Subject: Remote-controlled toy footballer

Hello,

We want a toy footballer that a child of six or older drives across the floor by remote control to push a small ball at a goal. It will sell as a set: robot, ball, handset and charging lead. We plan 100,000 sets a year. The factory cost of the boxed set should stay under 9 US dollars.

It should look like a little player in a helmet, standing on two feet with no wheels showing from the front. It must drive both ways at 0.2 m/s or more on hard indoor floors, spin on the spot, repeat a stored run of moves, play songs, light its eyes and react to a hand in front of it. It must not topple when it hits a skirting board at full speed. The arms are posed by the child and must stay where they are put.

Standing in its tray with the arms half lowered, it may take 175 mm in width, 100 mm in depth and 170 mm in height. The set should weigh under 350 g without its box. The handset must work from 3 m, in front of the robot and behind it.

Play should last 0.7 hours at a mean load of 2.2 W, with a recharge in three hours. Robot and handset both charge from the lead we already stock: 5 V, USB type A to micro-B, with a 6.9 x 1.8 mm plug shell and a 10.5 x 7 mm grip.

It must meet EN 71 and EN 62115. Besides that, we ask for an 850 mm drop, a 70 N pull at the hand without shedding parts, a wheel held still with the power on, and no way to the batteries without a tool.

We are a toy maker. We mould plastics and rubber, cast zinc, stamp and bend sheet, sew, decorate and assemble. Our suppliers cover turned and headed parts, springs, magnets, motors, circuit boards and batteries.

Regards,
Purchasing, electronic toys

# The design

**What the feet have to do**

I budget 220 g for the robot and 45 g for handset, ball and lead. The robot weighs 2.2 N, so each foot carries 1.1 N. On 22 mm tyres with a friction coefficient of 1, a foot can use at most 1.1 N x 11 mm = 12 mN m before it slips. That is the most that driving, pushing a light ball or spinning can ask of one foot.

A speed of 0.2 m/s on those tyres is 174 rpm.

One driven wheel and a skid in each foot would be cheaper, but the skid would carry part of the weight and that grip would be lost. I use two driven wheels in each foot, 50.5 mm apart, with 73 mm between left and right. Running the feet in opposite directions spins the robot. The tyres scrub sideways as it turns, but the 12 mN m limit already covers that.

The cost aim points to one brushed 130-size motor per foot: 1 mN m at 9,000 rpm and 4 mN m stalled. The ratio can't exceed 9,000/174 = 52. I choose 30/8 x 36/8 x 20/8 = 42. With 70 % efficiency this gives 30 mN m at 213 rpm, or 0.25 m/s. Stalled, it gives 118 mN m, so on the floor the tyres always slip first.

**Where the motor goes**

Lying lengthwise between the tyres, the motor needs 25 + 8 + 2 = 35 mm for can, shaft and tail, and the gap is 50.5 - 22 = 28.5 mm. Lying across, or lengthwise beside the tyres, it would fill the place of the gears. I stand it upright in the hollow leg. That costs a crown gear but leaves the foot free for the train. An 8-tooth pinion drives the crown, the crown's own pinion drives a middle gear, and that drives two 38-tooth idlers, one toward each axle. Both wheels therefore turn the same way.

If a child holds one wheel, the whole stalled torque reaches one axle gear: 118 mN m / 5 mm = 24 N on its teeth, and a little more, before the losses, on the middle gear's pinion. That is why the last stage is 5.8 mm wide. Every mesh pairs acetal with nylon, because unlike plastics run together more quietly and wear less. The crown, middle gear and idlers turn on bought 1.5 mm steel pins, in an acetal case with plain moulded bores. The axles, at 213 rpm, don't need ball bearings. The axles are headed from wire with a collar, so each gear is pressed to a definite stop, and each wheel is pressed on until the axle meets the floor of its bore. The lid's axle bores go right through so that an anvil can back the axle during that press.

**Not falling over**

I put the centre of mass about 50 mm up. Lightly loaded on a freshly charged cell, at 4.2 V, the motor may reach 13,600 rpm, or 0.37 m/s, and that speed can lift the robot by v²/2g = 7 mm. To fall over its toes, whose edge is some 40 mm ahead and 2 mm up, the centre must rise √(40² + 48²) - 50 = 12 mm. Driven backwards, it would fall over its heels, some 38 mm behind and 3 mm up, and √(38² + 47²) - 50 = 10 mm is enough. The long feet are therefore needed for more than looks. The sole clears the floor by 2.2 mm, which suits hard floors and not carpet.

**Arms that stay put**

A servo at each of the eight arm joints would use up most of the cost aim, and nobody asked for driven arms. A 12 g arm with its centre 28 mm out needs only 3 mN m to hold. Plastic rubbing on plastic with interference would do it at first, then creep loose. I squeeze a nitrile O-ring in every joint instead: swing, lift, elbow and wrist. The swing ring has a 1.2 mm cord in a 1.0 mm gap, a 17 % squeeze; the others are squeezed by about a fifth. I expect 5 to 50 mN m depending on the joint, to be measured.

The 70 N pull is the hard case. At full reach the fingertips are 68 mm from the ring groove in the shoulder stub. The groove section is 11 mm outside and 6.2 mm inside, with a section modulus of 117 mm³. The stress is 70 x 68 / 117 = 41 MPa if the two stub halves act as one ring. That is close to the strength of ABS. A thicker stub would need a larger bearing in a small torso. Instead the stub must be moulded whole on one shoulder half, in nylon with 30 % glass fibre, which bears some 100 MPa even when damp; that costs a slide in the mould, and the stub's root, the lift's stop and the torso's bearing have to be worked out for the same pull. I round the groove's corners and put it first on the test list. The arm link is loaded harder still. Its neck is 9 x 6.2 mm, 46 mm from the fingertips, and has a section modulus of only 58 mm³: 70 x 46 / 58 = 56 MPa. That is more than ABS bears, so the link is moulded in the same nylon. The neck and the block behind it are solid, because a pocket in the block would leave the neck standing on a 1.5 mm wall. The price is a longer cooling time, and nylon about 7 mm thick can hide voids, so the first links are to be cut open. The hand's wrist stub is ABS, 8 mm outside and 4 mm inside at its groove, 19 mm from the fingertips: 70 x 19 / 47 = 28 MPa of some 40. The elbow's post and knuckles, also ABS, take 70 N at 41 mm and have yet to be worked out.

**Shells and how they close**

The drop, the glued ball and the self-tapping screws suit ABS. At 100,000 sets, moulds cost cents per part, so the outer shells are injection moulded, mostly with 1.5 mm walls and 1.5° of draft. Torso and helmet split into front and back, and their screws enter from behind, so the face and chest stay clean. Separate legs would add moulds and joints, so they are moulded with the torso halves. Bosses enter screw wells by 0.8 mm and locate the halves.

The torso seam traps the shoulder stubs and the feet. Each foot hooks rails round the leg's floor, and a forked rib in the back steadies the top of the motor cradle so the foot can't rock. The helmet closes round a keyed neck and holds the ear caps in its seam.

To save tools, one arm link serves both arms, one gear case and lid serve both feet, and two identical halves make the ball. All but two of the 34 screws are 2.3 x 8 mm. The two in the handset's board are 7 mm long, because their holes end close under the top face.

**Power, signals and wires**

At 2.2 W for 0.7 h I need 1.54 Wh. A 3.7 V, 0.5 Ah pouch cell holds 1.85 Wh, or 0.84 h, and weighs 11 g. Three AAA cells would weigh about three times that and need a door. The pouch stands edgewise between the motors, in foam and in its own box. A 250 mA charger needs two hours plus the final taper, and the robot is switched off while the lead is in.

Each motor bridge is fed through a resettable fuse that holds 0.4 A and trips at 0.8 A. A stalled motor draws 1.2 A, and the controller also reads the drop across the fuse and stops a held motor.

Infrared is the cheap link. One receiver sits behind a smoked polycarbonate visor with the eye lamps, and a second in the upper back. Two emitters in black chest sleeves flash so that the front receiver hears a hand's echo. The handset has its own 0.15 Ah cell and charging socket.

Motor pairs drop to the motors' tags at the top of the legs, and four wires pass through the neck to the head board. Leads from the back have slack folded up through the neck, so they can be plugged in with the back held open. No wires enter the arms.

**Building and opening it**

Gears, pins and motor go into the case, the lid is screwed on and the wheels are pressed on. Each foot closes round its drive. Forearms close round hand and link, and shoulders round the link. Keys, sleeves and main board go into the torso front. Feet and arms are laid in, the leads plugged, and the back screwed on. Visor and head board go into the face, and the helmet closes last. To change the cell, the helmet must therefore come off before the torso, and then the cell's box: ten screws. I accept that for a toy whose cell should outlast the play.

**Check against the brief**

- Tray, 175 x 100 x 170 mm: met, at about 155 x 88 x 150 mm with the arms 42° from plumb.
- Set under 350 g: the budget is 265 g. A piece-by-piece sum runs nearer 300 g, still inside; to be weighed.
- 0.2 m/s: met, 0.25 m/s at rated load. Spin on the spot: met by torque, 12 mN m needed against 30.
- No toppling at a skirting board: to be tested. On the estimated centre of mass, full speed gives 7 mm of lift against the 12 mm needed over the toes and 10 mm over the heels.
- Wheels hidden from the front: met only as seen from above. At floor level the lowest 2.2 mm of the tyres shows under the soles, a miss. The wheels need that clearance, so I ask the buyer: may this strip show?
- Stored moves, songs, eyes and hand sensing: to be tested, though the parts for all four are there. Moves run by time with no encoders, so a stored path drifts as the cell runs down.
- Arms stay put: to be tested.
- 3 m range, front and rear: to be tested.
- 0.7 h of play: 0.84 h from nominal capacity; to be tested. Three-hour recharge: two hours plus taper for the robot, and 0.15 Ah at 0.1 A, or 1.5 hours plus taper, for the handset; to be tested.
- Stock lead: met for size, with an 11.2 x 8.8 mm pocket for the grip in the robot and an 8.4 x 3.6 mm window for the plug in both. That it latches is to be tested.
- 850 mm drop: to be tested. 70 N pull: not met with the ABS stub, which has no margin; to be tested with the new one. The ABS wrist stub, at 28 MPa of some 40, will then be the weakest point I have worked out, ahead of the nylon link's neck, at 56 MPa of some 100. The elbow is still open.
- Held wheel: fuse and controller cover it; to be tested.
- Batteries behind screws: met. EN 71 and EN 62115: to be tested.
- 9 dollars: not costed; parts, moulds and assembly have to be priced before release. Brushed motors, moulded gears and bearings, hand-posed arms and shared parts serve it.

The model that follows still has the old shoulder stub. Next:

1. Redraw the shoulder, work out the elbow, and pull-test the whole arm. The release waits for this.
2. Get the buyer's answer on the tyres. Only the foot moulds wait for it.
3. Price the parts, moulds and assembly. The release waits for this too.

design.py (build123d, millimetres) builds the pieces and their assembly, and ends with product, the parts list, where each made piece names the folder of its shop programs. Its other words: bodies: what moves as one, the first standing still; joins: how the copies of a body hold; joints: a tree, each at 0 in the pose drawn; stops: copies that meet at the end of a range; couples: gears, screws, belts and cables; rolls: how it runs on the floor; cables: drawn only; order: each copy with the way it comes from, and how far; show: about six seconds of the product at work; along: threaded on before the wire is fixed; beside: lies by the product; yearly: how many are made in a year; spec: the ratings, loads, sizes and flows of such a product; drives: what moves each axis; tools: tool points with their payload. Part 1 of 3:

FILE: design.py
"""DB01 remote-controlled soccer robot, with its ball, remote and charging lead.

The robot faces -y and its left side is +x. Every moulding is drawn with its
line of draw along its own z and, if it is a half shell, its parting at z = 0.
"""
import math
from bisect import bisect
from functools import cache
from itertools import accumulate, combinations, permutations

from build123d import *


# ---------------------------------------------------------------- common sizes
WALL = 1.5
DRAFT = 1.5  # shells
RIB_DRAFT = 0.7  # bosses and ribs
FIT_DRAFT = 0.55  # pilot holes, bearings and seats
SHUT = 3  # openings, where steel shuts on steel
GAP = 0.1
GRIP = 0.04  # press fits are this much tight

SCREW_D, SCREW_L, SCREW_HEAD_D, SCREW_HEAD_H = 2.3, 8, 4.4, 1.9
SHORT_SCREW_L = 7  # for the remote's board, whose pilot holes end close under the top face
PILOT_D, PILOT_DEPTH, CLEAR_D = 1.9, 7.4, 2.5
BOSS_D, WELL_D, WELL_BORE = 4.6, 7.0, 4.8
SEAT = 1.5  # plastic under a screw's head
SPIGOT = 0.8  # a boss enters its well this far, and so locates the halves

# ---------------------------------------------------------------- helmet (x, height)
HELMET = [(0, 88), (16, 88.5), (30, 97), (31, 118), (30.5, 137), (16.5, 148.5), (0, 151)]
HELMET_MID, HELMET_FRONT, HELMET_BACK, FACE_TILT = 117, 33, 32, 0.04
FACE_FULL, SKULL_FULL = 2.7, 2.1
VISOR = [(0, 126.3, 0), (8.2, 126.3, 2), (10.8, 130.2, 1), (23, 130, 4.5), (23, 100.4, 6), (7, 99.8, 0.6), (6, 100.9, 0.6), (0, 100.9, 0)]
VISOR_ROOM = [(0, 126.3, 0), (8.3, 126.3, 1), (10.8, 130.1, 3), (23, 130, 4.5), (23, 100.6, 6), (0, 100.6, 0)]
VISOR_LEVEL, VISOR_SUNK, VISOR_SEAT, VISOR_LUG, VISOR_FILLET = 26, 0.3, 17, 1.2, 0.7
VISOR_SCREWS = [(0, 131), (0, 96.5)]
HELMET_SCREWS = [(17, 136, 13), (17, 97.5, 11)]  # x, height, end of the boss
BAND = [(0, 121, 0), (34, 119, 0), (34, 130.6, 0), (0, 131.5, 0)]
BAND_HIGH = 1.2
EAR_Z, EAR_R, EAR_X, EAR_WEB, EAR_NECK, EAR_FLANGE, EAR_PLAY = 117.3, 11.7, 28.6, 1.4, 7, 8.6, 0.4

# ---------------------------------------------------------------- torso (x, height)
CHEST = [(0, 36), (9, 36), (17.5, 37.5), (23, 43), (25, 50), (26.5, 57), (30, 62.5), (33.6, 66), (32.8, 71), (30.5, 78), (28, 86), (26.3, 91.2),
         (21, 91.2), (11, 91.2), (0, 91.2)]
CHEST_MID, CHEST_FULL = 64, 15
CHEST_FRONT = [(34, 24.5), (44, 29), (53, 31), (61, 31.7), (70, 31.2), (78, 29), (84, 24.5), (89, 18), (93, 11)]  # height, depth
CHEST_BACK = [(34, 20), (44, 24.5), (53, 26), (61, 26), (70, 25.7), (78, 24), (84, 20.5), (89, 16), (93, 11)]
CHEST_CROWN = 50  # the chest falls away sideways as 1 - (x / crown)^2
FACET = (20, 60, 27.5, 1.1, 0.14)  # the flank's bevel: x, height and depth of a point on it, fall outward and upward
LEG = [(34, 8.6, 40.2, 18.5), (38, 8, 40.6, 19), (44, 8.1, 40.1, 19), (51, 8.6, 38.2, 18.3), (57, 9.5, 35.6, 16.8), (62, 11, 32.6, 14),
       (66, 13, 29, 10)]  # height, inner x, outer x, depth
LEG_FULL, LEG_CREASE = 3.2, 25.5
SCOOP_R, SCOOP_Z = 31, 82.8
COLLAR_FRONT, COLLAR_BACK, COLLAR_TOP = 24.5, 20, 86.8
NECK_R, NECK_Z, STEM_R, STEM_TOP, NECK_FLANGE = 15.5, 89, 9, 92.2, 11.5
NECK_KEY = 2.4
TORSO_SCREWS = [(21, 72.5, 14), (33, 43, 6)]
SETUP_KEY = [(0, 78.4, 0), (5.8, 78.4, 5.2), (8.2, 68.3, 2), (5.2, 60, 0.8), (0, 60, 0)]
SETUP_Z, POWER_Z, POWER_KEY = 68, 52, (9.6, 5.6)
KEY_SEAT, KEY_LEVEL, KEY_FLANGE, KEY_WALL, KEY_STEM, KEY_PLAY, KEY_TRAVEL = 26.1, 31, 1.0, 1.1, 2.0, 0.2, 0.3
KEY_FLOAT = 0.3  # in front of each flange, so that no stack of tolerances holds a switch down
SENSOR_X, SENSOR_Z, SENSOR_D, SENSOR_SEAT, SENSOR_EYE = 12.2, 77.4, 8.2, 22.2, 3.3
DISH_R, DISH_DEEP = 22, 0.85  # the hollow round the power key
SOUND_X, SOUND_Z, SOUND_PITCH, SOUND_D = 22, 58.2, 3.3, 1.4

# ---------------------------------------------------------------- electrics
BOARD_T, BOARD_HOLE = 1.6, 2.5
MAIN_FACE = 20.4
MAIN_BOARD = [(0, 40.5, 0), (12.5, 40.5, 1), (19.5, 47, 1), (19.5, 66.5, 1), (17.5, 68.5, 1), (17.5, 80.5, 2), (0, 80.5, 0)]
MAIN_SCREWS, MAIN_PADS = [(-13, 60), (13, 60)], (0, 78.6)
MAIN_SOCKETS = {"left motor": (14.9, 68.8, -90), "right motor": (-14.9, 68.8, 90), "cell": (9.3, 68.8, -90), "speaker": (-9.3, 68.8, 90),
                "charger": (0, 74.2, 0)}  # x, height, turn
HEAD_BOARD = [(0, 93.3, 0), (5, 93.3, 1), (16, 106, 1), (16, 124, 1), (5, 134.2, 1), (0, 134.2, 0)]
HEAD_SOCKET, EYES = (0, 122.5, 0), [(-11, 116), (11, 116)]
CHARGE_FACE, CHARGE_Z, CHARGE_PADS, CHARGE_SCREWS = 15.8, 73.4, (0, 78.3), [(-12.5, 69.8), (12.5, 69.8)]
CHARGE_BOARD = [(0, 66.9, 0), (16.3, 66.9, 1.5), (16.3, 80.4, 1.5), (0, 80.4, 0)]
REAR_EYE, CHARGE_LAMP = (11.4, 76.7, 7), (-11.4, 76.7, 3.3)  # x, height, and the hole in the back for the second receiver and for the lamp
USB_WINDOW, USB_POCKET, USB_FLOOR = (8.4, 3.6), (11.2, 8.8), 22.3  # for a micro-B plug: shell 6.9 x 1.8, grip 10.6 x 8.5
SWITCH_W, SWITCH_BODY, SWITCH_H, PLUNGER_D, PLUNGER_SLIDER, PLUNGER_FOOT = 6, 3.5, 4.3, 3.5, (5, 3.9, 2), 0.8
PH_PITCH, PH_DEEP, PH_HIGH, PH_PLUG = 2, 4.5, 6, 8  # JST PH
SPEAKER_D, SPEAKER_T, SPEAKER_Z, SPEAKER_SEAT, SPEAKER_RING, SPEAKER_NOTCH = 23, 4.5, 53.5, 19.5, 14.3, 66
CELL, CELL_Y, CELL_Z, PAD_W, PAD_T = (20, 30, 9), 2.5, 54.5, 18, 1.5  # it stands edgewise; the foam takes up a tenth of swelling
BOX_POCKET, BOX_WINDOW, BOX_W, BOX_WALL = (11.6, 20.6), (6.6, 5.2), 14.6, 1.2
BOX_FRONT, BOX_BACK, BOX_RIM, BOX_ROOF = -9.3, CHARGE_FACE - BOARD_T, 38.3, 70.4
SADDLE_X, SADDLE_Z, SADDLE_FROM, SADDLE_T = 7.6, 63, 3, 1

# ---------------------------------------------------------------- feet (y, height, fullness)
FOOT_X, SOLE, ANKLE = 26, 2.2, 33.9
FOOT = [(-30, SOLE, 4.4), (-12, SOLE, 5.5), (10, SOLE, 5.5), (26, SOLE, 5), (39.5, SOLE, 5), (41, 10, 4.6), (41.5, 21, 3.2), (34, 32, 3),
        (20, ANKLE, 3.6), (4, ANKLE, 4),
        (-10, ANKLE, 3.8), (-22, ANKLE, 3), (-34, 29, 2.6), (-43, 19, 2.5), (-46, 9, 2.6), (-41, SOLE, 3.2)]
FOOT_MID = (-3, 17)
FOOT_OUTER, FOOT_INNER, FOOT_TAPER, FOOT_WIDEST = 23, 20, 1.6, 15
SWOOSH = [(-52, 9.5), (-31, 8.5), (-17, 10.5), (-4, 17), (11.5, 24.5), (28, 27), (48, 27)]  # a crease along the outer side
SWOOSH_LEAN, SWOOSH_STEP, SWOOSH_FROM = 0.12, 0.35, 14.5  # under it the side leans in, and is sunk from this far off the seam
FOOT_STEPS = [(0.3, 10.5, -60, -20, 10, 40, 5), (0.6, 3.5, -60, -38, 9.6, 18.5, 0), (0.9, 4.3, -60, -38, 9.3, 15, 0), (1.2, 5, -60, -38, 9, 11.5, 0),
              (0.9, 7, -60, -38, 4.5, 8, 0), (1.2, 6, 30, 60, 7, 12, 0)]  # proud, half width, y from, to, height from, to, radius of the lower corner
FOOT_SCREWS = [(-24, 25.5), (24, 25.5)]
FOOT_BOSS_END = 6
HOOK_Y, HOOK_T, HOOK_LIP, HOOK_IN, HOOK_OUT = 11.4, 1.9, 1.2, 11.5, 8.1  # the rails that hook the foot into the leg

# ---------------------------------------------------------------- drive (y, height; z outward from the motor's axis)
MODULE, PRESSURE, SHIFT, THINNING = 0.5, 20, 0.3, 0.04  # thinned teeth give the backlash, and the gears float on their shafts
PINION_T, CROWN_T, MIDDLE_T, IDLER_T, AXLE_T = 8, 30, 36, 38, 20
RATIO = CROWN_T / PINION_T * MIDDLE_T / PINION_T * AXLE_T / PINION_T  # 42.2 : 1
TYRE_D, RIM_D, TYRE_W, TYRE_STRETCH, WHEEL_Z = 22, 17, 4.5, 0.03, 14.9
RIM_FLATS, FLANGE_D, FLANGE_W = 14.6, 18.2, 1
SHAFT_D, SHAFT_FROM, SHAFT_L, SHAFT_BORE, GEAR_BORE, HUB_D = 1.5, -1, 16, 1.52, 1.6, 3.5
AXLE_D, AXLE_FROM, AXLE_END, AXLE_BORE = 2, -3.2, WHEEL_Z + TYRE_W, 2.15
AXLE_COLLAR, PRESS_FLOOR = (3.2, 0.8), 0.9  # the gear is pressed up to the collar; wheel and pinion onto the floors of their bores
MOTOR_X, MOTOR_FACE, MOTOR_D, MOTOR_FLATS, MOTOR_L, MOTOR_EDGE = 19.2, 38.5, 20, 15, 25, 0.7
MOTOR_NOSE, MOTOR_TAIL, MOTOR_SHAFT, MOTOR_TAGS = (6, 1.6), (10, 2), (2, 8), 3
MOTOR_RPM, MOTOR_RATED, MOTOR_STALL, GEAR_YIELD = 9000, 0.001, 0.004, 0.7  # torques in N m; the efficiency of all four meshes
CASE_WALL, CASE_DEEP, CASE_FILLET, STUD_D, STUD_H = 1.2, 13, 0.6, 3.6, 2
CASE = [(0, 4, 0), (32.9, 4, 7), (32.9, 18.4, 6), (24.3, 18.4, 1), (17, 27.3, 1), (17, 31.9, 3.2), (10.4, 31.9, 0.5), (10.4, 38.1, 2.2), (0, 38.1, 0)]
CASE_SCREWS = [(-13.8, 28.7), (13.8, 28.7)]
CROWN_TIP, CROWN_ROOT, CROWN_BACK, CROWN_END, CROWN_HUB, CROWN_R = 1.65, 2.8, 3.7, 8, 0.6, (7.2, 8.3)
CROWN_PLAY, CROWN_RIB = 0.05, (2, 4)  # the mesh pushes the crown onto its boss, and a rib backs its rim; the contact ratio stays over 1.1
MIDDLE_FROM, MIDDLE_W, GEAR_END, HUB_FROM = 4.3, 1.7, 12.6, 3  # the middle wheel passes 0.8 under the idlers; long hubs keep them square
FACE_W, IDLER_WEB, IDLER_RIM = 5.8, 1.6, 7.4  # the last stage bears the stalled motor with one wheel held: 27 N, 40 MPa
PINION_Z, PINION_L = MOTOR_FACE - MOTOR_SHAFT[1] - PRESS_FLOOR, 6.8
END_PLAY, TIP_ROOM = 0.15, 0.35


def centres(a, b):
    return MODULE * (a + b) / 2


AXLE_Z, MIDDLE_Z = TYRE_D / 2, 15.6
IDLER_Y = centres(PINION_T, IDLER_T)
AXLE_Y = IDLER_Y + math.sqrt(centres(IDLER_T, AXLE_T) ** 2 - (MIDDLE_Z - AXLE_Z) ** 2)
CROWN_Z = MIDDLE_Z + centres(PINION_T, MIDDLE_T)
IDLERS = [(-IDLER_Y, MIDDLE_Z), (IDLER_Y, MIDDLE_Z)]
AXLES = [(-AXLE_Y, AXLE_Z), (AXLE_Y, AXLE_Z)]
SHAFTS = [*IDLERS, (0, MIDDLE_Z), (0, CROWN_Z)]

# ---------------------------------------------------------------- arms
SHOULDER_X, SHOULDER_Z, SHOULDER_TILT, SHOULDER_FLAT, SHOULDER_DEEP = 37.3, 82.7, 18, 7.4, 12.6
SHOULDER = [(-SHOULDER_FLAT, -6, 12), (-SHOULDER_FLAT, -11, 9), (-1, -9.8, 6), (6, -8.3, 5), (12.4, -3.7, 4), (13, 6, 3.6), (7, 13.3, 3.6),
            (-1.5, 14, 4), (-SHOULDER_FLAT, 12.3, 8), (-SHOULDER_FLAT, 6.5, 12), (-SHOULDER_FLAT, 0, 12)]
STUB_R, STUB_BORE, STUB_FLANGE, STUB_L, STUB_NOSE = 6.5, 3.1, 8, 3.6, 3.2  # the nose is the flange with its lead-in cone
FLANGE_T, GROOVE_R, THRUST_T = 1, 0.4, 0.3
SWING_RING, HINGE_RING, WRIST_RING = (11, 1.2), (5, 1.2), (8, 1)  # friction O-rings, bore and cord; none is stretched by half to fit it
GLAND_D, GLAND, HINGE_PLAY = 7.8, 0.75, 0.2  # a hinge ring is squeezed by a fifth, between its gland's floor and the cheek
SLOT_TOP, MARK_R = 47, 4.7
LINK_W, LINK_HUB, LINK_SECTOR, LINK_UNDER, LINK_BACK, LINK_L = 12, 5.2, 9.6, 5, 2.5, 19
BARREL_R, BARREL_TOP, BARREL_EDGE, BARREL_PLAY = 5.8, 9.4, 0.9, 0.3  # the link's eye and the forearm's two knuckles make one barrel
EYE_T, POST_D, TONGUE_W, KNUCKLE_NECK, KNUCKLE_MARK, KNUCKLE_BORE = 6.2, 4.8, 9, 6.4, 3.9, 5.7
EYE_GROOVES, EYE_PITCH = 19, 11.5  # the serration round the eye; degrees
LINK_END, LINK_TOP = LINK_L - BARREL_R - 0.5, 6.2  # the block between the hub and the barrel
# The link's pockets: x, length, width, floor, and the side that each opens to
LINK_CORES = [(0.4, 1.9, 8.6, 4, 1), (4.9, 1.9, 8.6, -3.4, 1)]  # the neck and the block behind it stay solid, for the pull at the hand
LIFT_RANGE, PEG_D, PEG_BOSS = (30, 90), 1.8, 3.8
FOREARM_L, FOREARM_SCREW = 23, 13
FOREARM = [(FOREARM_L, 0, 7), (FOREARM_L, 4.5, 7), (FOREARM_L, 10, 4), (19.5, 12.4, 3.6), (13.5, 12.3, 3.6), (7, 11.4, 3.8), (4.8, 5, 4.6),
           (4.4, 0, 4.8), (4.2, -5, 4.6), (3.6, -10, 3.8), (9.5, -13, 3.6), (17, -12.8, 3.6), (FOREARM_L, -10, 4),
           (FOREARM_L, -4.5, 7)]  # the crook is on +y
FOREARM_DEEP = [(3, 10.6), (10, 11.1), (16, 10.6), (20, 9.3), (24, 7.4)]
FOREARM_PANEL = [(7.5, -4.5, 1), (21, -3, 1), (21, 3, 1), (10.5, 4.2, 1)]
WRIST_R, WRIST_BORE, WRIST_FLANGE, WRIST_L, WRIST_NOSE = 4.8, 2, 5.9, 2.8, 2.8
HAND_W, PALM_T, PALM_H, PALM_Y, PALM_EDGE = 16.6, 3.7, 14, -0.7, 1.4
FINGER_ROOT, FINGER_JOINT, FINGER_CURL = (3.6, 4.3), (12, 3), -58  # the fingers' centre line; the last joint points this way
FINGERS = [(6.2, 4.4), (5.7, 4.2), (5, 4), (4.1, 3.8)]  # the last joint's length and the thickness, from the index on
FINGER_PITCH, FINGER_W, FINGER_EDGE, FINGER_GROOVE, FINGER_BEND = 4, 4.4, 1.5, 1.2, 4
FINGER_KNUCKLE = (4, 5, 2.3)  # x, y, radius
THUMB, THUMB_T, THUMB_W, THUMB_EDGE = [(2.5, -4.6), (6.8, -9), (10.6, -8.4)], 4.4, 5.8, 1.8
POSE = {1: dict(swing=-6, lift=42, elbow=-9, wrist=0), -1: dict(swing=17, lift=42, elbow=21, wrist=0)}
# The swing has no stop of its own and the bent elbow none but the shoulder, so both ranges vary with the arm's other joints;
# they are given for the pose above
SWING_RANGE = {1: (-137.5, 147), -1: (-150.5, 133.5)}  # until the forearm meets the ear cap
ELBOW_RANGE = (-74, 85)  # until the forearm meets the link's block, and the shoulder

# ---------------------------------------------------------------- ball, remote and lead
BALL_D, BALL_WALL, BALL_FILLET, PANEL_HIGH, PANEL_BEVEL, PANEL_SEAM = 41.5, 1.4, 2, 0.35, 30, 0.2
BALL_AT, BALL_TURN = (-30, -84), 12
# The remote is shaped like a rucksack: a body under the keys, bulging flanks, a cap at the near end, and a pocket with a flap on each side.
REMOTE = [(-26, 0), (-26, 11), (-26, 20.5), (-14, 22), (0, 22.6), (14, 22.8), (27, 21.4), (35, 11.8), (36.6, 0)]
REMOTE_FLANK = [(-27.5, 0), (-27.5, 12), (-27.5, 24.6), (-17, 26), (-4, 26.4), (10, 26.6), (21.6, 26.2), (22, 12), (22, 0)]
REMOTE_CAP = [(-30, 0), (-30, 12), (-30, 25.2), (-22, 26.8), (-13, 27.4), (-14, 13), (-16, 0)]
REMOTE_TOP, FLANK_TOP, CAP_TOP, REMOTE_CROWN = 15.6, 12.6, 15.4, 36  # the top falls away from the pad as (x / crown)^2
REMOTE_BOTTOM, REMOTE_TILT, REMOTE_CHIN, REMOTE_RAKE = 13.4, 10, 5, 30  # it lies on a sloping sole; the chin rakes up to the nose
REMOTE_HULLS = [(REMOTE, REMOTE_TOP, 0, 5.6, 5), (REMOTE_FLANK, FLANK_TOP, 1, 4.5, 4.6),
                (REMOTE_CAP, CAP_TOP, 0.6, 4.2, 5)]  # rim, top, lift off the sole, fullness above and below
POCKET_FROM = 21
POCKET = [(-18, 4, 29.4, 4.4, 1.7), (-3.2, 6, 30.6, 6.6, 2), (3.4, 8.4, 28.8, 3.8, 1.2)]  # pocket, flap, tab: x from, to, reach, half height, edge
REMOTE_AT, REMOTE_TURN = (76, -80.5), 225.5
REMOTE_SCREWS = [(-25, -14), (-25, 14), (13, -19.2), (13, 19.2)]
REMOTE_FACE, REMOTE_SEAT = 7.4, 12.9
REMOTE_BOARD = [(-22, -22, 1.5), (-16, -23.6, 2), (-13.8, -23.6, 0.6), (-13.8, -25.2, 0.6), (-4.2, -25.2, 0.6), (-4.2, -23.6, 0.6), (0, -23.6, 2),
                (9, -15.5, 2), (21, -15, 2), (28.5, -8, 2), (28.5, 8, 2), (21, 15, 2), (9, 15.5, 2), (3, 21, 2), (-22, 21, 1.5)]
REMOTE_POSTS, REMOTE_PROPS = [(-2, -15.5), (-2, 15.5)], [(20, 0), (-14, -14.5), (-14, 14.5)]
PAD_X, PAD_RING, PAD_SPLIT, CENTRE_KEY = 11, (7.6, 15.2), 2.8, 9
MODE_KEYS, MODE_KEY, MODE_KEY_H, PAD_KEY_H = [(-12, -6.5), (-12, 6.5)], (8.4, 9.6), 4.9, 5.9
REMOTE_USB_X, REMOTE_USB_FACE, USB_NOSE = -9, -26.7, 0.7  # the micro-B socket overhangs its board by the nose; its mouth lies 0.8 behind the face
REMOTE_CELL, REMOTE_CELL_X, REMOTE_CELL_SEAT, REMOTE_SOCKET = (25, 20, 4), -3, 2.2, (11, -12.4, 0)
LED_X, LED_FOOT, LED_HIGH, LED_PITCH = 27.8, 26, 2, 2.54
LEAD_D, USB_A_AT, USB_A_TURN, MICRO_AT, MICRO_TURN = 3.6, (57, -172), -8, (28, -143), 10


# ================================================================ ways of drawing
def tan(degrees):
    return math.tan(math.radians(degrees))


def polar(r, degrees):
    return r * math.cos(math.radians(degrees)), r * math.sin(math.radians(degrees))


def both(points):
    """Each point and its mirror image across x = 0."""
    return [(s * p[0], *p[1:]) for p in points for s in (-1, 1)]


def whole(half, axis=0):
    """An outline from its half, which begins and ends on the line of symmetry; counter-clockwise."""
    other = [tuple(-v if i == axis else v for i, v in enumerate(p)) for p in half[-2:0:-1]]
    return (half + other)[:: -1 if axis else 1]


def oblong(x, y, length, width, r=0):
    return [(x + a * length / 2, y + b * width / 2, r) for a, b in ((-1, -1), (1, -1), (1, 1), (-1, 1))]


def moved(corners, dx, dy):
    return [(x + dx, y + dy, r) for x, y, r in corners]


def outline(corners, z=0.0, inset=0.0):
    """A wire through corners (x, y, radius), drawn in by inset."""
    ring = [(Vector(x, y, z), r) for x, y, r in corners]
    if sum(a.cross(b).Z for (a, _), (b, _) in zip(ring, ring[1:] + ring[:1])) < 0:
        ring.reverse()
    turns = []
    for (a, _), (p, r), (b, _) in zip(ring[-1:] + ring, ring, ring[1:] + ring[:1]):
        u, v = (p - a).normalized(), (b - p).normalized()
        bend = math.atan2(u.cross(v).Z, u.dot(v))
        if abs(bend) < 1e-6:
            continue
        inward = Vector(-u.Y - v.Y, u.X + v.X).normalized()
        p += inward * (inset / math.cos(bend / 2))
        r = max(r - math.copysign(1, bend) * inset, 0.15) if r else 0
        leg = r * math.tan(abs(bend) / 2)
        turns.append((p - u * leg, p + inward * math.copysign(r / math.cos(bend / 2) - r, bend), p + v * leg))
    edges = []
    for (a, m, b), (c, _, _) in zip(turns, turns[1:] + turns[:1]):
        if (a - b).length > 1e-6:
            edges.append(Edge.make_three_point_arc(a, m, b))
        edges.append(Edge.make_line(b, c))
    return Wire(edges)


def drafted(corners, z0, z1, draft=RIB_DRAFT, inset=0.0, level=None):
    """A prism from z0 to z1 that narrows toward z1; it has its drawn size at level (z0 if left out)."""
    level = z0 if level is None else level
    lean = tan(draft) * math.copysign(1, z1 - z0)
    if not draft:
        return Solid.extrude(Face(outline(corners, z0, inset)), (0, 0, z1 - z0))
    return Solid.make_loft([outline(corners, z, inset + lean * (z - level)) for z in (z0, z1)], ruled=True)


def cushion(corners, z0, z1, edge, draft=RIB_DRAFT, inset=0.0, level=None):
    """A drafted prism whose far edge is rounded."""
    block = drafted(corners, z0, z1, draft, inset, level)
    return block.fillet(edge, block.faces().sort_by(Axis.Z)[-(z1 > z0)].edges())


def turned(profile, at=(0, 0, 0), along=(0, 0, 1)):
    """A solid of revolution from (radius, length) points; a profile that ends off the axis is closed on it."""
    points = [(0, profile[0][1])] * bool(profile[0][0]) + list(profile) + [(0, profile[-1][1])] * bool(profile[-1][0])
    plane = Plane((*at, 0)[:3], x_dir=(0.6, 0.8, 0) if along[2] else (0, 0, -1), z_dir=along)
    face = Face(Wire.make_polygon([plane.from_local_coords((r, 0, h)) for r, h in points]))
    return Solid.revolve(face, 360, Axis(plane.origin, plane.z_dir))


def pin(at, d, z0, z1, draft=RIB_DRAFT):
    """A round of diameter d at z0 that widens toward z1."""
    return turned([(d / 2, z0), (d / 2 + abs(z1 - z0) * tan(draft), z1)], at[:2])


def below(z=0.0):
    return Solid.make_box(400, 400, 100, Plane((-200, -200, z - 100)))


def table(rows, x):
    """A smooth curve through rows (x, value)."""
    k = min(max(bisect([r[0] for r in rows], x) - 1, 0), len(rows) - 2)
    slope = lambda i: (rows[min(i + 1, len(rows) - 1)][1] - rows[max(i - 1, 0)][1]) / (rows[min(i + 1, len(rows) - 1)][0] - rows[max(i - 1, 0)][0])
    (x0, a), (x1, b) = rows[k], rows[k + 1]
    h, t = x1 - x0, (x - x0) / (x1 - x0)
    return (1 + 2 * t) * (1 - t) ** 2 * a + t * (1 - t) ** 2 * h * slope(k) + t * t * (3 - 2 * t) * b + t * t * (t - 1) * h * slope(k + 1)


def least(a, b, blend):
    """The lesser of two depths, with the crease between them rounded over blend."""
    return (a + b - math.hypot(a - b, blend)) / 2


def rounded(full, c, s):
    """Where the ray (c, s) meets the unit superellipse. full: 2 a circle, 20 nearly a square."""
    r = (c ** full + s ** full) ** (1 / full)
    return c / r, s / r


def quadrant(full, wide, high, count):
    """Points on a quarter superellipse, from (1, 0) nearly to (0, 1), closer where it turns."""
    on = lambda k: rounded(full, *polar(1, 89 * k / 400))
    fine = [on(k) for k in range(401)]
    heading = [math.atan2(h ** (full - 1) / high, s ** (full - 1) / wide) for s, h in fine]
    steps = [math.hypot((b[0] - a[0]) * wide, (b[1] - a[1]) * high) + (v - u) * (wide + high) / 7
             for a, b, u, v in zip(fine, fine[1:], heading, heading[1:])]
    run = [0, *accumulate(steps)]
    spots = [(min(bisect(run, d := run[-1] * k / (count - 1)) - 1, 399), d) for k in range(count)]
    return [on(i + (d - run[i]) / steps[i]) for i, d in spots]


def dome(corners, middle, depth, wall=0.0, rings=16, per=3):
    """A half shell's body, lofted from its rim on z = 0 to its crown. corners: (x, y, fullness), the control points of the rim,
    counter-clockwise; depth(x, y): the crown. With a wall it is the room inside, and reaches past the parting."""
    rim = []
    for i in range(len(corners)):
        for t in (k / per for k in range(per)):
            weights = ((1 - t) ** 3, 3 * t ** 3 - 6 * t * t + 4, -3 * t ** 3 + 3 * t * t + 3 * t + 1, t ** 3)
            rim.append([sum(w * corners[(i + j - 1) % len(corners)][c] for j, w in enumerate(weights)) / 6 for c in range(3)])
    slope = lambda f, x, y: (f(x + 0.5, y) - f(x - 0.5, y), f(x, y + 0.5) - f(x, y - 0.5))
    crown = lambda x, y: depth(x, y) - wall * math.hypot(1, *slope(depth, x, y))
    centre, ribs, past = Vector(*middle), [], 0.2 * (wall > 0)
    top, (gx, gy) = crown(*middle), slope(crown, *middle)
    for before, (x, y, full), after in zip(rim[-1:] + rim, rim, rim[1:] + rim[:1]):
        out = Vector(after[1] - before[1], before[0] - after[0]).normalized()
        spoke = Vector(x, y) - out * wall - centre
        rib, rise = [], crown(*tuple(centre + spoke)[:2])
        for s, h in quadrant(full, spoke.length, rise, rings):
            p = centre + spoke * (s * (1 - h * rise * tan(DRAFT) / spoke.dot(out)))
            rib.append(p + Vector(0, 0, h * crown(p.X, p.Y) - past * (1 - h)))
        rib[-1] = Vector(p.X, p.Y, top + gx * (p.X - centre.X) + gy * (p.Y - centre.Y))
        ribs.append(rib)
    curves = [Wire([Edge.make_spline(rib, parameters=list(range(rings)))]) for rib in ribs]
    skin = Shell.make_loft(curves + curves[:1])
    ends = [Face(Wire([edge])) for edge in skin.edges() if edge.is_closed]
    return Solid(Shell(skin.faces() + ends)).fix()


# ---------------------------------------------------------------- screwed joints
def boss(at, end, top=40):
    """The boss that a screw cuts into: its end is chamfered, to enter a well."""
    return turned([(BOSS_D / 2 - 0.3, end), (BOSS_D / 2, end + 0.3), (BOSS_D / 2 + (top - end) * tan(RIB_DRAFT), top)], at[:2])


def pilot(at, end, depth=PILOT_DEPTH):
    return turned([(PILOT_D / 2 + 0.3, end - 1), (PILOT_D / 2 + 0.3, end), (PILOT_D / 2, end + 0.3),
                   (PILOT_D / 2 - depth * tan(FIT_DRAFT), end + depth)], at[:2])


def well(at, end, top=40):
    """The tube that sinks a screw's head down to a boss which ends at end."""
    return pin(at, WELL_D, end - SPIGOT, top)


def well_bore(at, end, top=40):
    r = BOSS_D / 2 + GAP / 2
    return turned([(r + 0.3, end - SPIGOT - 0.1), (r, end - SPIGOT + 0.3), (r, end), (CLEAR_D / 2, end), (CLEAR_D / 2, end + SEAT),
                   (WELL_BORE / 2, end + SEAT), (WELL_BORE / 2 + (top - end) * tan(RIB_DRAFT), top)], at[:2])


def overhang(solids):
    """What reaches past the parting."""
    return [s for solid in solids for s in solid.intersect(below()).solids()]


# ================================================================ helmet
@cache
def helmet_body(front, wall=0.0):
    full = FACE_FULL if front else SKULL_FULL
    depth = lambda x, z: HELMET_FRONT - FACE_TILT * (z - HELMET_MID) if front else HELMET_BACK
    return dome([(x, z, full) for x, z in whole(HELMET)], (0, HELMET_MID), depth, wall, rings=14)


def ear_seats():
    """The recess and the hole for each ear cap."""
    profile = [(EAR_NECK + GAP, EAR_X - 4), (EAR_NECK + GAP, EAR_X - 0.25), (EAR_R + EAR_PLAY, EAR_X), (EAR_R + EAR_PLAY + 0.3, EAR_X + 5)]
    return [turned(profile, (0, EAR_Z), (s, 0, 0)) for s in (-1, 1)]


def neck_seat():
    """The seat and the hole for the neck."""
    return turned([(NECK_R + 3, NECK_Z - 3), (NECK_R + 3, NECK_Z - 0.1), (STEM_R + GAP, NECK_Z + 0.4), (STEM_R + GAP, STEM_TOP + 2)], along=(0, 1, 0))


def visor_opening(inset=0.0, start=VISOR_SEAT - 3):
    return drafted(whole(VISOR), start, HELMET_FRONT + 2, SHUT, inset, VISOR_LEVEL)


def helmet_shell(front, posts):
    with BuildPart() as room:
        add(helmet_body(front, WALL))
        webs = [turned([(1, EAR_X - EAR_WEB + 0.4), (24, EAR_X - EAR_WEB - 0.8), (24, EAR_X + 5)], (0, EAR_Z), (s, 0, 0)) for s in (-1, 1)]
        floor = turned([(30, NECK_Z - 3), (30, STEM_TOP + 0.9), (1, STEM_TOP - 0.55)], along=(0, 1, 0))
        add([*webs, floor], mode=Mode.SUBTRACT)
        add(posts, mode=Mode.SUBTRACT)
    with BuildPart() as shell:
        add(helmet_body(front))
        if not front:
            add(helmet_body(front, -BAND_HIGH).intersect(drafted(whole(BAND), -1, HELMET_BACK + 3, 2)).solids())
        add(turned([(NECK_R, NECK_Z - 0.5), (NECK_R, STEM_TOP + 1)], along=(0, 1, 0)).cut(below()))
        add(room.part, mode=Mode.SUBTRACT)
        add([*ear_seats(), neck_seat()], mode=Mode.SUBTRACT)
    return shell.part


def neck_key(play=0.0):
    return drafted(oblong(0, (NECK_Z + STEM_TOP) / 2, NECK_KEY + 2 * play, STEM_TOP - NECK_Z + 1 + 20 * play), STEM_R - 1, STEM_R + 2 + play, SHUT)


@cache
def make_helmet_front():
    screws = both(HELMET_SCREWS)
    with BuildPart() as p:
        add(helmet_shell(True, [boss(s, s[2]) for s in screws] + [boss(s, VISOR_SEAT) for s in VISOR_SCREWS]))
        add(visor_opening(), mode=Mode.SUBTRACT)
        add([pilot(s, s[2]) for s in screws] + [pilot(s, VISOR_SEAT, PILOT_DEPTH - VISOR_LUG) for s in VISOR_SCREWS], mode=Mode.SUBTRACT)
        add(neck_key(GAP), mode=Mode.SUBTRACT)
    return p.part


@cache
def make_helmet_back():
    screws = both(HELMET_SCREWS)
    wells = [well(s, -s[2]) for s in screws]
    with BuildPart() as p:
        add(helmet_shell(False, wells))
        add(overhang(wells))
        add([well_bore(s, -s[2]) for s in screws], mode=Mode.SUBTRACT)
    return p.part


@cache
def make_visor():
    base = VISOR_SEAT - VISOR_LUG
    with BuildPart() as room:
        add(helmet_body(True, VISOR_SUNK + WALL))
        add(drafted(whole(VISOR_ROOM), base - 2, HELMET_FRONT + 2, SHUT, 1.35, VISOR_LEVEL), mode=Mode.INTERSECT)
        fillet(room.faces().filter_by(GeomType.BSPLINE).sort_by(SortBy.AREA)[-1].outer_wire().edges(), VISOR_FILLET)
    with BuildPart() as p:
        add(helmet_body(True, VISOR_SUNK))
        add(visor_opening(0.15, base), mode=Mode.INTERSECT)
        for x, z in VISOR_SCREWS:
            inward = math.copysign(1, HELMET_MID - z)
            add(drafted(oblong(x, z + inward * 1.2, 6, 8, 2), base, VISOR_SEAT, SHUT))
        add(room.part, mode=Mode.SUBTRACT)
        add([pin(s, CLEAR_D, base - 1, VISOR_SEAT + 0.5, 0) for s in VISOR_SCREWS], mode=Mode.SUBTRACT)
    return p.part


EAR_BACK = -EAR_WEB - 1.3


@cache
def make_ear_cap():
    """z = 0 is the floor of its recess; the groove under it is trapped in the helmet's seam."""
    with BuildPart() as p:
        with BuildSketch(Plane.XZ):
            with BuildLine():
                Polyline((0, 4.6), (EAR_NECK - 1.4, 3.9), (EAR_NECK - 1.2, EAR_BACK), (EAR_FLANGE, EAR_BACK), (EAR_FLANGE, -EAR_WEB - 0.1),
                         (EAR_NECK, -EAR_WEB),
                         (EAR_NECK, -0.2), (EAR_R, 0.05), (EAR_R - 0.1, 2))
                ThreePointArc((EAR_R - 0.1, 2), (10.6, 3.7), (8.6, 4.8))
                Polyline((8.6, 4.8), (8.2, 4.8), (7.9, 5.7), (6.5, 5.8), (6.3, 5.3), (5.8, 5.3), (5.6, 5.8))
                TangentArc((0, 6.2), (5.6, 5.8), tangent=(1, 0))
                Line((0, 6.2), (0, 4.6))
            make_face()
        revolve(axis=Axis.Z)
        add(ring_mark(3.6, 6.1), mode=Mode.SUBTRACT)
    return p.part


# ================================================================ torso and legs
def chest_depth(front):
    x0, z0, d0, outward, upward = FACET

    def depth(x, z):
        face = table(CHEST_FRONT if front else CHEST_BACK, z) * (1 - (x / CHEST_CROWN) ** 2)
        flank = d0 - outward * (abs(x) - x0) - upward * (z - z0)
        return least(face, flank, 1.6) if front else least(face, flank + 1, 3)

    return depth


def leg_body(wall):
    """The left half leg: lofted upward through level sections, with draft on its underside."""
    sections, count = [], 9
    first, last = LEG[0][0] + wall * 1.1, LEG[-1][0] - wall
    for k in range(count):
        z = first + (last - first) * k / (count - 1)
        column = lambda i, dz: table([(r[0], r[i]) for r in LEG], z + dz)
        size = lambda i, sign: column(i, 0) - sign * wall * math.hypot(1, column(i, 0.5) - column(i, -0.5))
        x0, x1, deep = size(1, -1), size(2, 1), size(3, 1)
        half, rise = (x1 - x0) / 2, tan(RIB_DRAFT) * (1 - 2 * k / (count - 1))
        side = [(half * s - deep * h * tan(DRAFT) * s, deep * h - 0.2 * (wall > 0) * (1 - h)) for s, h in quadrant(LEG_FULL, half, deep, 9)[:-1]]
        points = [Vector((x0 + x1) / 2 + u, z + rise * w, w) for u, w in side + [(0, deep)] + [(-u, w) for u, w in side[::-1]]]
        sections.append(Wire([Edge.make_spline(points, parameters=list(range(len(points)))), Edge.make_line(points[-1], points[0])]))
    return Solid.make_loft(sections)


def neck_body(reach, wall):
    """The collar's cone, the neck, and the flanged stem that the helmet closes round."""
    fall = (COLLAR_TOP - SCOOP_Z) / (reach - NECK_R)
    low = wall * math.hypot(1, fall)
    if wall:
        profile = [(reach - 2 * wall, SCOOP_Z - 5), (reach - 2 * wall, SCOOP_Z + 2 * wall * fall - low),
                   (NECK_R - wall, COLLAR_TOP + wall * fall - low),
                   (NECK_R - wall, NECK_Z - wall + 0.05), (STEM_R - wall, NECK_Z - wall + 0.35), (STEM_R - wall, STEM_TOP + 3)]
    else:
        profile = [(reach - 2, SCOOP_Z - 1.5), (reach + 0.3, SCOOP_Z - 0.3 * fall - 0.1), (NECK_R, COLLAR_TOP), (NECK_R, NECK_Z),
                   (STEM_R, NECK_Z + 0.35), (STEM_R, STEM_TOP),
                   (NECK_FLANGE, STEM_TOP + 0.12), (NECK_FLANGE, STEM_TOP + 1.4), (1, STEM_TOP + 1.9)]
    return turned(profile, along=(0, 1, 0)).cut(below(-0.2 * (wall > 0)))


@cache
def torso_body(front, wall=0.0):
    with BuildPart() as p:
        add(dome([(x, z, CHEST_FULL) for x, z in whole(CHEST)], (0, CHEST_MID), chest_depth(front), wall, rings=26))
        add(pin((0, SCOOP_Z + SCOOP_R), 2 * (SCOOP_R + wall) - 1.3, -1, 35, DRAFT), mode=Mode.SUBTRACT)
        add(neck_body(COLLAR_FRONT if front else COLLAR_BACK, wall))
        leg = leg_body(wall)
        add([leg, leg.mirror(Plane.YZ)])
    return p.part


def arm_axis(side):
    return (side * math.cos(math.radians(SHOULDER_TILT)), math.sin(math.radians(SHOULDER_TILT)), 0)


def torso_notches():
    """The shoulder bearings, and the openings that the feet hook into."""
    bearings = [turned([(STUB_R, -SHOULDER_FLAT - STUB_L - 1), (STUB_R, -SHOULDER_FLAT + 1)], (s * SHOULDER_X, SHOULDER_Z), arm_axis(s))
                for s in (-1, 1)]
    x, length = FOOT_X + (HOOK_OUT - HOOK_IN) / 2, HOOK_IN + HOOK_OUT + 2 * GAP
    top = HOOK_Y + HOOK_T + GAP
    ankles = [drafted(oblong(s * x, ANKLE + 0.5, length, 5), -1, top, SHUT, level=top) for s in (-1, 1)]
    return bearings + ankles


def torso_shell(front, posts):
    with BuildPart() as room:
        add(torso_body(front, WALL))
        for s in (-1, 1):  # the wall is doubled at each shoulder bearing
            frame = Location((s * SHOULDER_X, SHOULDER_Z), 90 - s * (90 - SHOULDER_TILT))
            add(drafted(oblong(-SHOULDER_FLAT - STUB_L + 3.15, 0, 6, 2 * STUB_FLANGE + 3), -1, 25, -RIB_DRAFT).moved(frame), mode=Mode.SUBTRACT)
        add(posts, mode=Mode.SUBTRACT)
    with BuildPart() as shell:
        add(torso_body(front))
        add(room.part, mode=Mode.SUBTRACT)
        add(torso_notches(), mode=Mode.SUBTRACT)
    return shell.part


def chest_keys():
    return [whole(SETUP_KEY), oblong(0, POWER_Z, *POWER_KEY, POWER_KEY[1] / 2 - 0.1)]


def key_openings():
    return [drafted(key, SENSOR_SEAT - 1, 32.2, SHUT, -KEY_PLAY, KEY_LEVEL) for key in chest_keys()]


def sensor_bores():
    return [pin(s, SENSOR_D + 2 * tan(FIT_DRAFT), SENSOR_SEAT - 1, 35, -FIT_DRAFT) for s in both([(SENSOR_X, SENSOR_Z)])]


def sensor_frame(side):
    """Its x points down the chest's steepest fall."""
    depth, x = chest_depth(True), side * SENSOR_X
    fall = math.atan2(depth(x, SENSOR_Z - 3) - depth(x, SENSOR_Z + 3), depth(x - 3, SENSOR_Z) - depth(x + 3, SENSOR_Z))
    return Pos(x, SENSOR_Z, SENSOR_SEAT) * Rot(0, 0, math.degrees(fall))


def sensor_key(play=0.0):
    """The lug that clocks a window in its sleeve."""
    return drafted(oblong(SENSOR_D / 2 + 5 * play, 0, 1.4 + 10 * play, 1.6 + 2 * play), -0.5, 1 + play, SHUT)


def sound_holes():
    rows = [(0, 1.5), (0, 0.5), (0, -0.5), (0, -1.5)] + [(s * 0.5, k) for s in (-1, 1) for k in (1, 0, -1)][:-1]
    return both([(SOUND_X + a * SOUND_PITCH * 0.95, SOUND_Z + b * SOUND_PITCH) for a, b in rows])


def dish():
    """The hollow that the power key lies in."""
    lean = math.degrees(math.atan(table(CHEST_FRONT, POWER_Z + 0.5) - table(CHEST_FRONT, POWER_Z - 0.5)))
    out, down = polar(DISH_R - DISH_DEEP, lean)
    return Solid.make_cylinder(DISH_R, 30, Plane((-15, POWER_Z - down, table(CHEST_FRONT, POWER_Z) + out), x_dir=(0, 0, 1), z_dir=(1, 0, 0)))


@cache
def make_torso_front():
    screws, sensors = both(TORSO_SCREWS), both([(SENSOR_X, SENSOR_Z)])
    guides = [drafted(key, KEY_SEAT + KEY_FLOAT, 35, -RIB_DRAFT, -1.6) for key in chest_keys()]
    sleeves = [pin(s, SENSOR_D + 2.2, SENSOR_SEAT, 35) for s in sensors]
    creases = [drafted(oblong(s * LEG_CREASE, 40, 0.3, 15), LEG[1][3] - 0.6, LEG[1][3] + 0.3, -30) for s in (-1, 1)]
    stop = drafted(oblong(0, BOX_RIM - 0.5, 1.1, 4.4), GAP - BOX_FRONT, 35, -FIT_DRAFT)  # for the foot of the cell box
    with BuildPart() as p:
        add(torso_shell(True, [boss(s, s[2]) for s in screws] + [boss(s, MAIN_FACE) for s in MAIN_SCREWS] + guides + sleeves + [stop]))
        add(dish(), mode=Mode.SUBTRACT)
        add(neck_key())
        add(key_openings() + sensor_bores() + [sensor_key(GAP).moved(sensor_frame(s)) for s in (-1, 1)], mode=Mode.SUBTRACT)
        add([pilot(s, s[2]) for s in screws] + [pilot(s, MAIN_FACE) for s in MAIN_SCREWS], mode=Mode.SUBTRACT)
        add([pin(s, SOUND_D, 19, 32, 0) for s in sound_holes()] + creases, mode=Mode.SUBTRACT)
    return p.part


def usb_window():
    """The window for the plug's shell, in the floor of a pocket for its grip."""
    return [drafted(oblong(0, CHARGE_Z, *USB_WINDOW, 1), 20, 30, 0), drafted(oblong(0, CHARGE_Z, *USB_POCKET, 2), USB_FLOOR, 30, -SHUT)]


def speaker_holes():
    return [(0, SPEAKER_Z)] + [(x, SPEAKER_Z + z) for r, n in ((3.6, 6), (7.2, 12)) for x, z in (polar(r, 360 * k / n) for k in range(n))]


def saddle(side):
    """A forked rib round the top of a motor's cradle, so that the foot can't rock."""
    x, r, wide = side * MOTOR_X, MOTOR_D / 2 + 2 * GAP + CASE_WALL, MOTOR_FLATS + 4 * GAP + 2 * CASE_WALL
    fork, lip = oblong(x, SADDLE_Z, wide, 6), SADDLE_FROM + 1
    with BuildPart() as p:
        add(drafted(oblong(side * (SADDLE_X + 15), SADDLE_Z, 30, SADDLE_T), SADDLE_FROM, 30, -FIT_DRAFT))
        add(turned([(r, SADDLE_Z - 2), (r, SADDLE_Z + 2)], (x, 0), (0, 1, 0)) & drafted(fork, 0, 15, FIT_DRAFT, level=7), mode=Mode.SUBTRACT)
        add(drafted(fork, SADDLE_FROM - 0.1, lip + 0.2, 30, level=lip), mode=Mode.SUBTRACT)
    return p.part


@cache
def make_torso_back():
    screws = both(TORSO_SCREWS)
    wells = [well(s, -s[2]) for s in screws]
    r = SPEAKER_D / 2 + GAP
    with BuildPart() as ring:
        add([pin((0, SPEAKER_Z), 2 * r + 2.4, SPEAKER_RING, 30), saddle(-1), saddle(1)])
        add(drafted(oblong(0, CHARGE_Z - 0.6, USB_POCKET[0] + 2.8, USB_POCKET[1] + 4.8, 2), USB_FLOOR - 1.2, 30, -RIB_DRAFT))  # the socket's hood
        add(turned([(r + 0.2, SPEAKER_RING - 1), (r, SPEAKER_SEAT), (r - 1, SPEAKER_SEAT), (r - 1.2, 31)], (0, SPEAKER_Z)), mode=Mode.SUBTRACT)
        notch = drafted(oblong(r, 0, 3, 5), SPEAKER_RING - 1, SPEAKER_SEAT - 2, SHUT)  # the leads' way out
        add(notch.moved(Location((0, SPEAKER_Z), SPEAKER_NOTCH)), mode=Mode.SUBTRACT)
    with BuildPart() as p:
        add(torso_shell(False, wells + [boss(s, CHARGE_FACE) for s in CHARGE_SCREWS] + [ring.part]))
        add(overhang(wells))
        add([well_bore(s, -s[2]) for s in screws] + [pilot(s, CHARGE_FACE, PILOT_DEPTH - BOX_WALL) for s in CHARGE_SCREWS], mode=Mode.SUBTRACT)
        add([pin(s, 1.8, 20, 30, 0) for s in speaker_holes()] + usb_window(), mode=Mode.SUBTRACT)
        add([pin(s, s[2], 18, 30, 0) for s in (REAR_EYE, CHARGE_LAMP)], mode=Mode.SUBTRACT)
    return p.part


def cell_pocket(start=BOX_RIM - 1):
    """The pocket, open downward, and the window in its roof that the cell's plug passes through."""
    upward, top = Plane((0, 0, CELL_Y), x_dir=(1, 0, 0), z_dir=(0, 1, 0)).location, BOX_ROOF + BOX_WALL
    return [drafted(oblong(0, 0, *BOX_POCKET, 0.8), start, BOX_ROOF, FIT_DRAFT, level=BOX_ROOF).moved(upward),
            drafted(oblong(0, 0, *BOX_WINDOW, 1), BOX_ROOF - 1, top + 0.3, SHUT, level=top).moved(upward)]


@cache
def make_cell_box():
    """It hangs on the charge board's screws, between the speaker's ring and a stop in the front; the torso's floor shuts it."""
    top = BOX_ROOF + BOX_WALL
    with BuildPart() as p:
        add(drafted(oblong(0, (BOX_RIM + top) / 2, BOX_W, top - BOX_RIM, 0.4), BOX_BACK, BOX_FRONT, FIT_DRAFT))
        add([drafted(oblong(x * 0.84, z - 0.4, 9.6, 6, 1.2), BOX_BACK, BOX_BACK - BOX_WALL) for x, z in CHARGE_SCREWS])
        add(cell_pocket() + [pin(s, CLEAR_D, BOX_BACK - 2, BOX_BACK + 1, 0) for s in CHARGE_SCREWS], mode=Mode.SUBTRACT)
    return p.part


def key_crown(high, crown_r, crown_at, wall=0.0):
    return Solid.make_sphere(crown_r - wall, Plane((*crown_at, high - crown_r), x_dir=(0, 0, -1), z_dir=(0, 1, 0)))


def key(corners, high, crown_r, crown_at, level, reach):
    """A push key: a hollow cap on a flange whose front is z = 0, and a stem that reaches down to its switch."""
    with BuildPart() as room:
        add(drafted(corners, -KEY_FLANGE - 0.5, high, SHUT, KEY_WALL, level))
        add(key_crown(high, crown_r, crown_at, KEY_WALL), mode=Mode.INTERSECT)
        add(pin((0, 0), KEY_STEM, -reach, high + 1), mode=Mode.SUBTRACT)
    with BuildPart() as p:
        add(drafted(corners, 0, high + 1, SHUT, 0, level))
        add(key_crown(high, crown_r, crown_at), mode=Mode.INTERSECT)
        fillet(p.faces().filter_by(GeomType.SPHERE).edges(), 0.5)
        add(drafted(corners, -KEY_FLANGE, 0, 0, -1.05))
        add(room.part, mode=Mode.SUBTRACT)
        add(pin((0, 0), KEY_STEM, -reach, 0))
    return p.part


CHEST_REACH = KEY_SEAT - MAIN_FACE - SWITCH_H
SETUP_CAP = (moved(chest_keys()[0], 0, -SETUP_Z), 32.4 - KEY_SEAT, 56, (0, -6), KEY_LEVEL - KEY_SEAT)
POWER_CAP = (moved(chest_keys()[1], 0, -POWER_Z), 31.8 - KEY_SEAT, 25, (0, 2), KEY_LEVEL - KEY_SEAT)


@cache
def make_setup_key():
    with BuildPart() as p:
        add(key(*SETUP_CAP, CHEST_REACH))
        add([pin(s, SENSOR_D + 2.6, -2, 0, 0) for s in both([(SENSOR_X, SENSOR_Z - SETUP_Z)])], mode=Mode.SUBTRACT)  # its flange clears the sleeves
    return p.part


@cache
def make_power_key():
    with BuildPart() as p:
        add(key(*POWER_CAP, CHEST_REACH))
        add(drafted(oblong(0, 0, KEY_STEM + 0.2, POWER_KEY[1] - 1), -KEY_FLANGE, 4.8, -RIB_DRAFT))  # a web from the stem to both walls
    return p.part

SENSOR_LEAN, SENSOR_FOOT = 24, MAIN_FACE + GAP - SENSOR_SEAT


@cache
def make_sensor_window():
    """A black sleeve, through whose floor a gesture emitter looks. Its rim falls toward +x, with the chest.
    The main board traps its flange, so that no light strays inside to the receivers."""
    r, high = SENSOR_D / 2 - GAP, chest_depth(True)(SENSOR_X, SENSOR_Z) - SENSOR_SEAT + 0.1
    with BuildPart() as p:
        add(turned([(0, 0.6), (2.9, 0.6), (3, SENSOR_FOOT), (r + 1, SENSOR_FOOT), (r + 1, 0), (r, 0), (r - 9 * tan(FIT_DRAFT), 9), (3, 9),
                    (2.8, 1.8)]))
        add(bore((0, 0), SENSOR_EYE, 0.6, 3), mode=Mode.SUBTRACT)
        add(sensor_key())
        split(bisect_by=Plane((0, 0, high), z_dir=(tan(SENSOR_LEAN), 0, 1)), keep=Keep.BOTTOM)
    return p.part


# ================================================================ feet
@cache
def foot_body(outer, wall=0.0):
    def depth(y, z):
        wide = (FOOT_OUTER if outer else FOOT_INNER) - FOOT_TAPER * ((y - FOOT_WIDEST) / 45) ** 2
        return least(wide, wide - SWOOSH_LEAN * (table(SWOOSH, y) - z), 0.2) if outer else wide

    return dome(FOOT, FOOT_MID, depth, wall, rings=20)


def foot_notches(outer):
    """The opening for the drive in the top, and those for the wheels in the sole."""
    reach = HOOK_OUT if outer else HOOK_IN
    notches = [drafted(oblong(0, ANKLE, 2 * HOOK_Y, 9), -1, reach - 0.2, RIB_DRAFT, level=reach)]
    if outer:
        far = MOTOR_X + WHEEL_Z + TYRE_W + 0.8 - FOOT_X
        notches += [drafted(oblong(y, 2.5, 20.4, 8), -1, far, SHUT, level=far) for y, _ in AXLES]
    return notches


def side_panel():
    """What is taken off the outer side, under the crease."""
    sections = []
    for z in (SWOOSH_FROM, FOOT_OUTER + 1):
        crease = [(y, high + (z - FOOT_OUTER + 3) * tan(4), z) for y, high in SWOOSH]
        frame = [crease[-1], (crease[-1][0], -2, z), (crease[0][0], -2, z), crease[0]]
        sections.append(Wire([Edge.make_spline(crease), *Wire.make_polygon(frame, close=False).edges()]))
    return Solid.make_loft(sections, ruled=True).cut(foot_body(True, SWOOSH_STEP))


def foot_step(outer, proud, wide, y0, y1, z0, z1, r):
    """The tongue, a rib of the toe or the heel's tab."""
    field = drafted(oblong((y0 + y1) / 2, (z0 + z1) / 2, y1 - y0, z1 - z0), -0.5, wide, 4)
    if r:
        field = field.fillet(r, [field.edges().group_by(Axis.Z)[-1].sort_by(Axis.Y)[0]])
    return foot_body(outer, -proud).intersect(field).solids()


def case_face(outer):
    """Where the gear case's outside lies, from the foot's parting."""
    return MOTOR_X + CASE_DEEP + CASE_WALL - FOOT_X if outer else FOOT_X - MOTOR_X + CASE_WALL


@cache
def foot_half(outer):
    """x runs from toe to heel. Screws go in from the inner half."""
    seat, end = case_face(outer), FOOT_BOSS_END if outer else -FOOT_BOSS_END
    posts = [boss(s, end) if outer else well(s, end) for s in FOOT_SCREWS]
    ledge, floor = LEG[0][0] + GAP, LEG[0][0] + WALL * 1.1 + 0.25  # the leg's floor slides in between them
    web, lip = HOOK_Y + HOOK_T, HOOK_Y + HOOK_T + HOOK_LIP
    hook = [(HOOK_Y + 0.2, ANKLE - 2), (lip, ANKLE - 2), (lip, ledge), (web, ledge), (web, floor), (lip, floor), (lip, floor + WALL),
            (HOOK_Y + 0.2, floor + WALL)]
    with BuildPart() as room:
        add(foot_body(outer, WALL))
        add(posts + [pin(s, STUD_D + 2.1, seat, 30) for s in IDLERS], mode=Mode.SUBTRACT)
    with BuildPart() as p:
        add(foot_body(outer))
        if outer:
            add(side_panel(), mode=Mode.SUBTRACT)
        for step in FOOT_STEPS:
            add(foot_step(outer, *step))
        add([drafted([(s * y, z, 0) for y, z in hook], 0, HOOK_OUT if outer else HOOK_IN, FIT_DRAFT) for s in (-1, 1)])
        add(room.part, mode=Mode.SUBTRACT)
        add(foot_notches(outer), mode=Mode.SUBTRACT)
        if not outer:
            add(overhang(posts))
        r, deep = STUD_D / 2 + GAP / 2, (FOOT_OUTER - 4 if outer else FOOT_INNER - 2.5)
        add([turned([(r + 0.4, seat - 0.1), (r + 0.02, seat + 0.3), (r - 0.15, deep)], s) for s in IDLERS], mode=Mode.SUBTRACT)
        add([pilot(s, end) if outer else well_bore(s, end) for s in FOOT_SCREWS], mode=Mode.SUBTRACT)
    return p.part


def mirrored(part, about=Plane.YZ):
    with BuildPart() as p:
        add(part)
        mirror(about=about, mode=Mode.REPLACE)
    return p.part


def make_left_foot_outer():
    return foot_half(True)


def make_left_foot_inner():
    return mirrored(foot_half(False))


def make_right_foot_outer():
    return mirrored(foot_half(True))


def make_right_foot_inner():
    return foot_half(False)


# ================================================================ drive
def cradle(wall):
    """Half of the motor's seat; with wall = 0 the room for the can."""
    with BuildPart() as p:
        top = MOTOR_FLATS / 2 + GAP + wall
        add(drafted(oblong(0, MOTOR_FACE + MOTOR_L / 2, 40, MOTOR_L + GAP + 2 * wall), 0 if wall else -1, top, RIB_DRAFT, level=top))
        add(turned([(MOTOR_D / 2 + GAP + wall, MOTOR_FACE - 5), (MOTOR_D / 2 + GAP + wall, MOTOR_FACE + MOTOR_L + 5)], along=(0, 1, 0)),
            mode=Mode.INTERSECT)
        if not wall:
            fillet([edge for edge in p.edges() if (edge @ 0.5).Z > 0], CASE_FILLET)
    return p.part


PINION_ROOM = PINION_Z - 1


def motor_seats():
    nose, tail = MOTOR_NOSE[0] / 2 + GAP / 2, MOTOR_TAIL[0] / 2 + GAP
    return turned([(0, PINION_ROOM), (nose, PINION_ROOM + 0.3), (nose, MOTOR_FACE + 2), (tail, MOTOR_FACE + 2), (tail, MOTOR_FACE + MOTOR_L + 3)],
                  along=(0, 1, 0))


def bore(at, d, mouth, end, draft=0.0):
    """A hole with a lead-in at its mouth; it has its size at its end."""
    way, r = math.copysign(1, end - mouth), d / 2 + abs(end - mouth) * tan(draft)
    return turned([(r + 0.3, mouth - way * 0.05), (r, mouth + way * 0.25), (d / 2, end)], at)


def stud(at, base):
    return turned([(STUD_D / 2, base - 0.5), (STUD_D / 2, base + STUD_H - 0.3), (STUD_D / 2 - 0.3, base + STUD_H)], at)


def case_room(inset=CASE_WALL):
    """The room for the gears, inset from the case's outside."""
    return cushion(whole(CASE), -1, CASE_DEEP + CASE_WALL - inset, CASE_FILLET + CASE_WALL - inset, RIB_DRAFT, inset, 0)
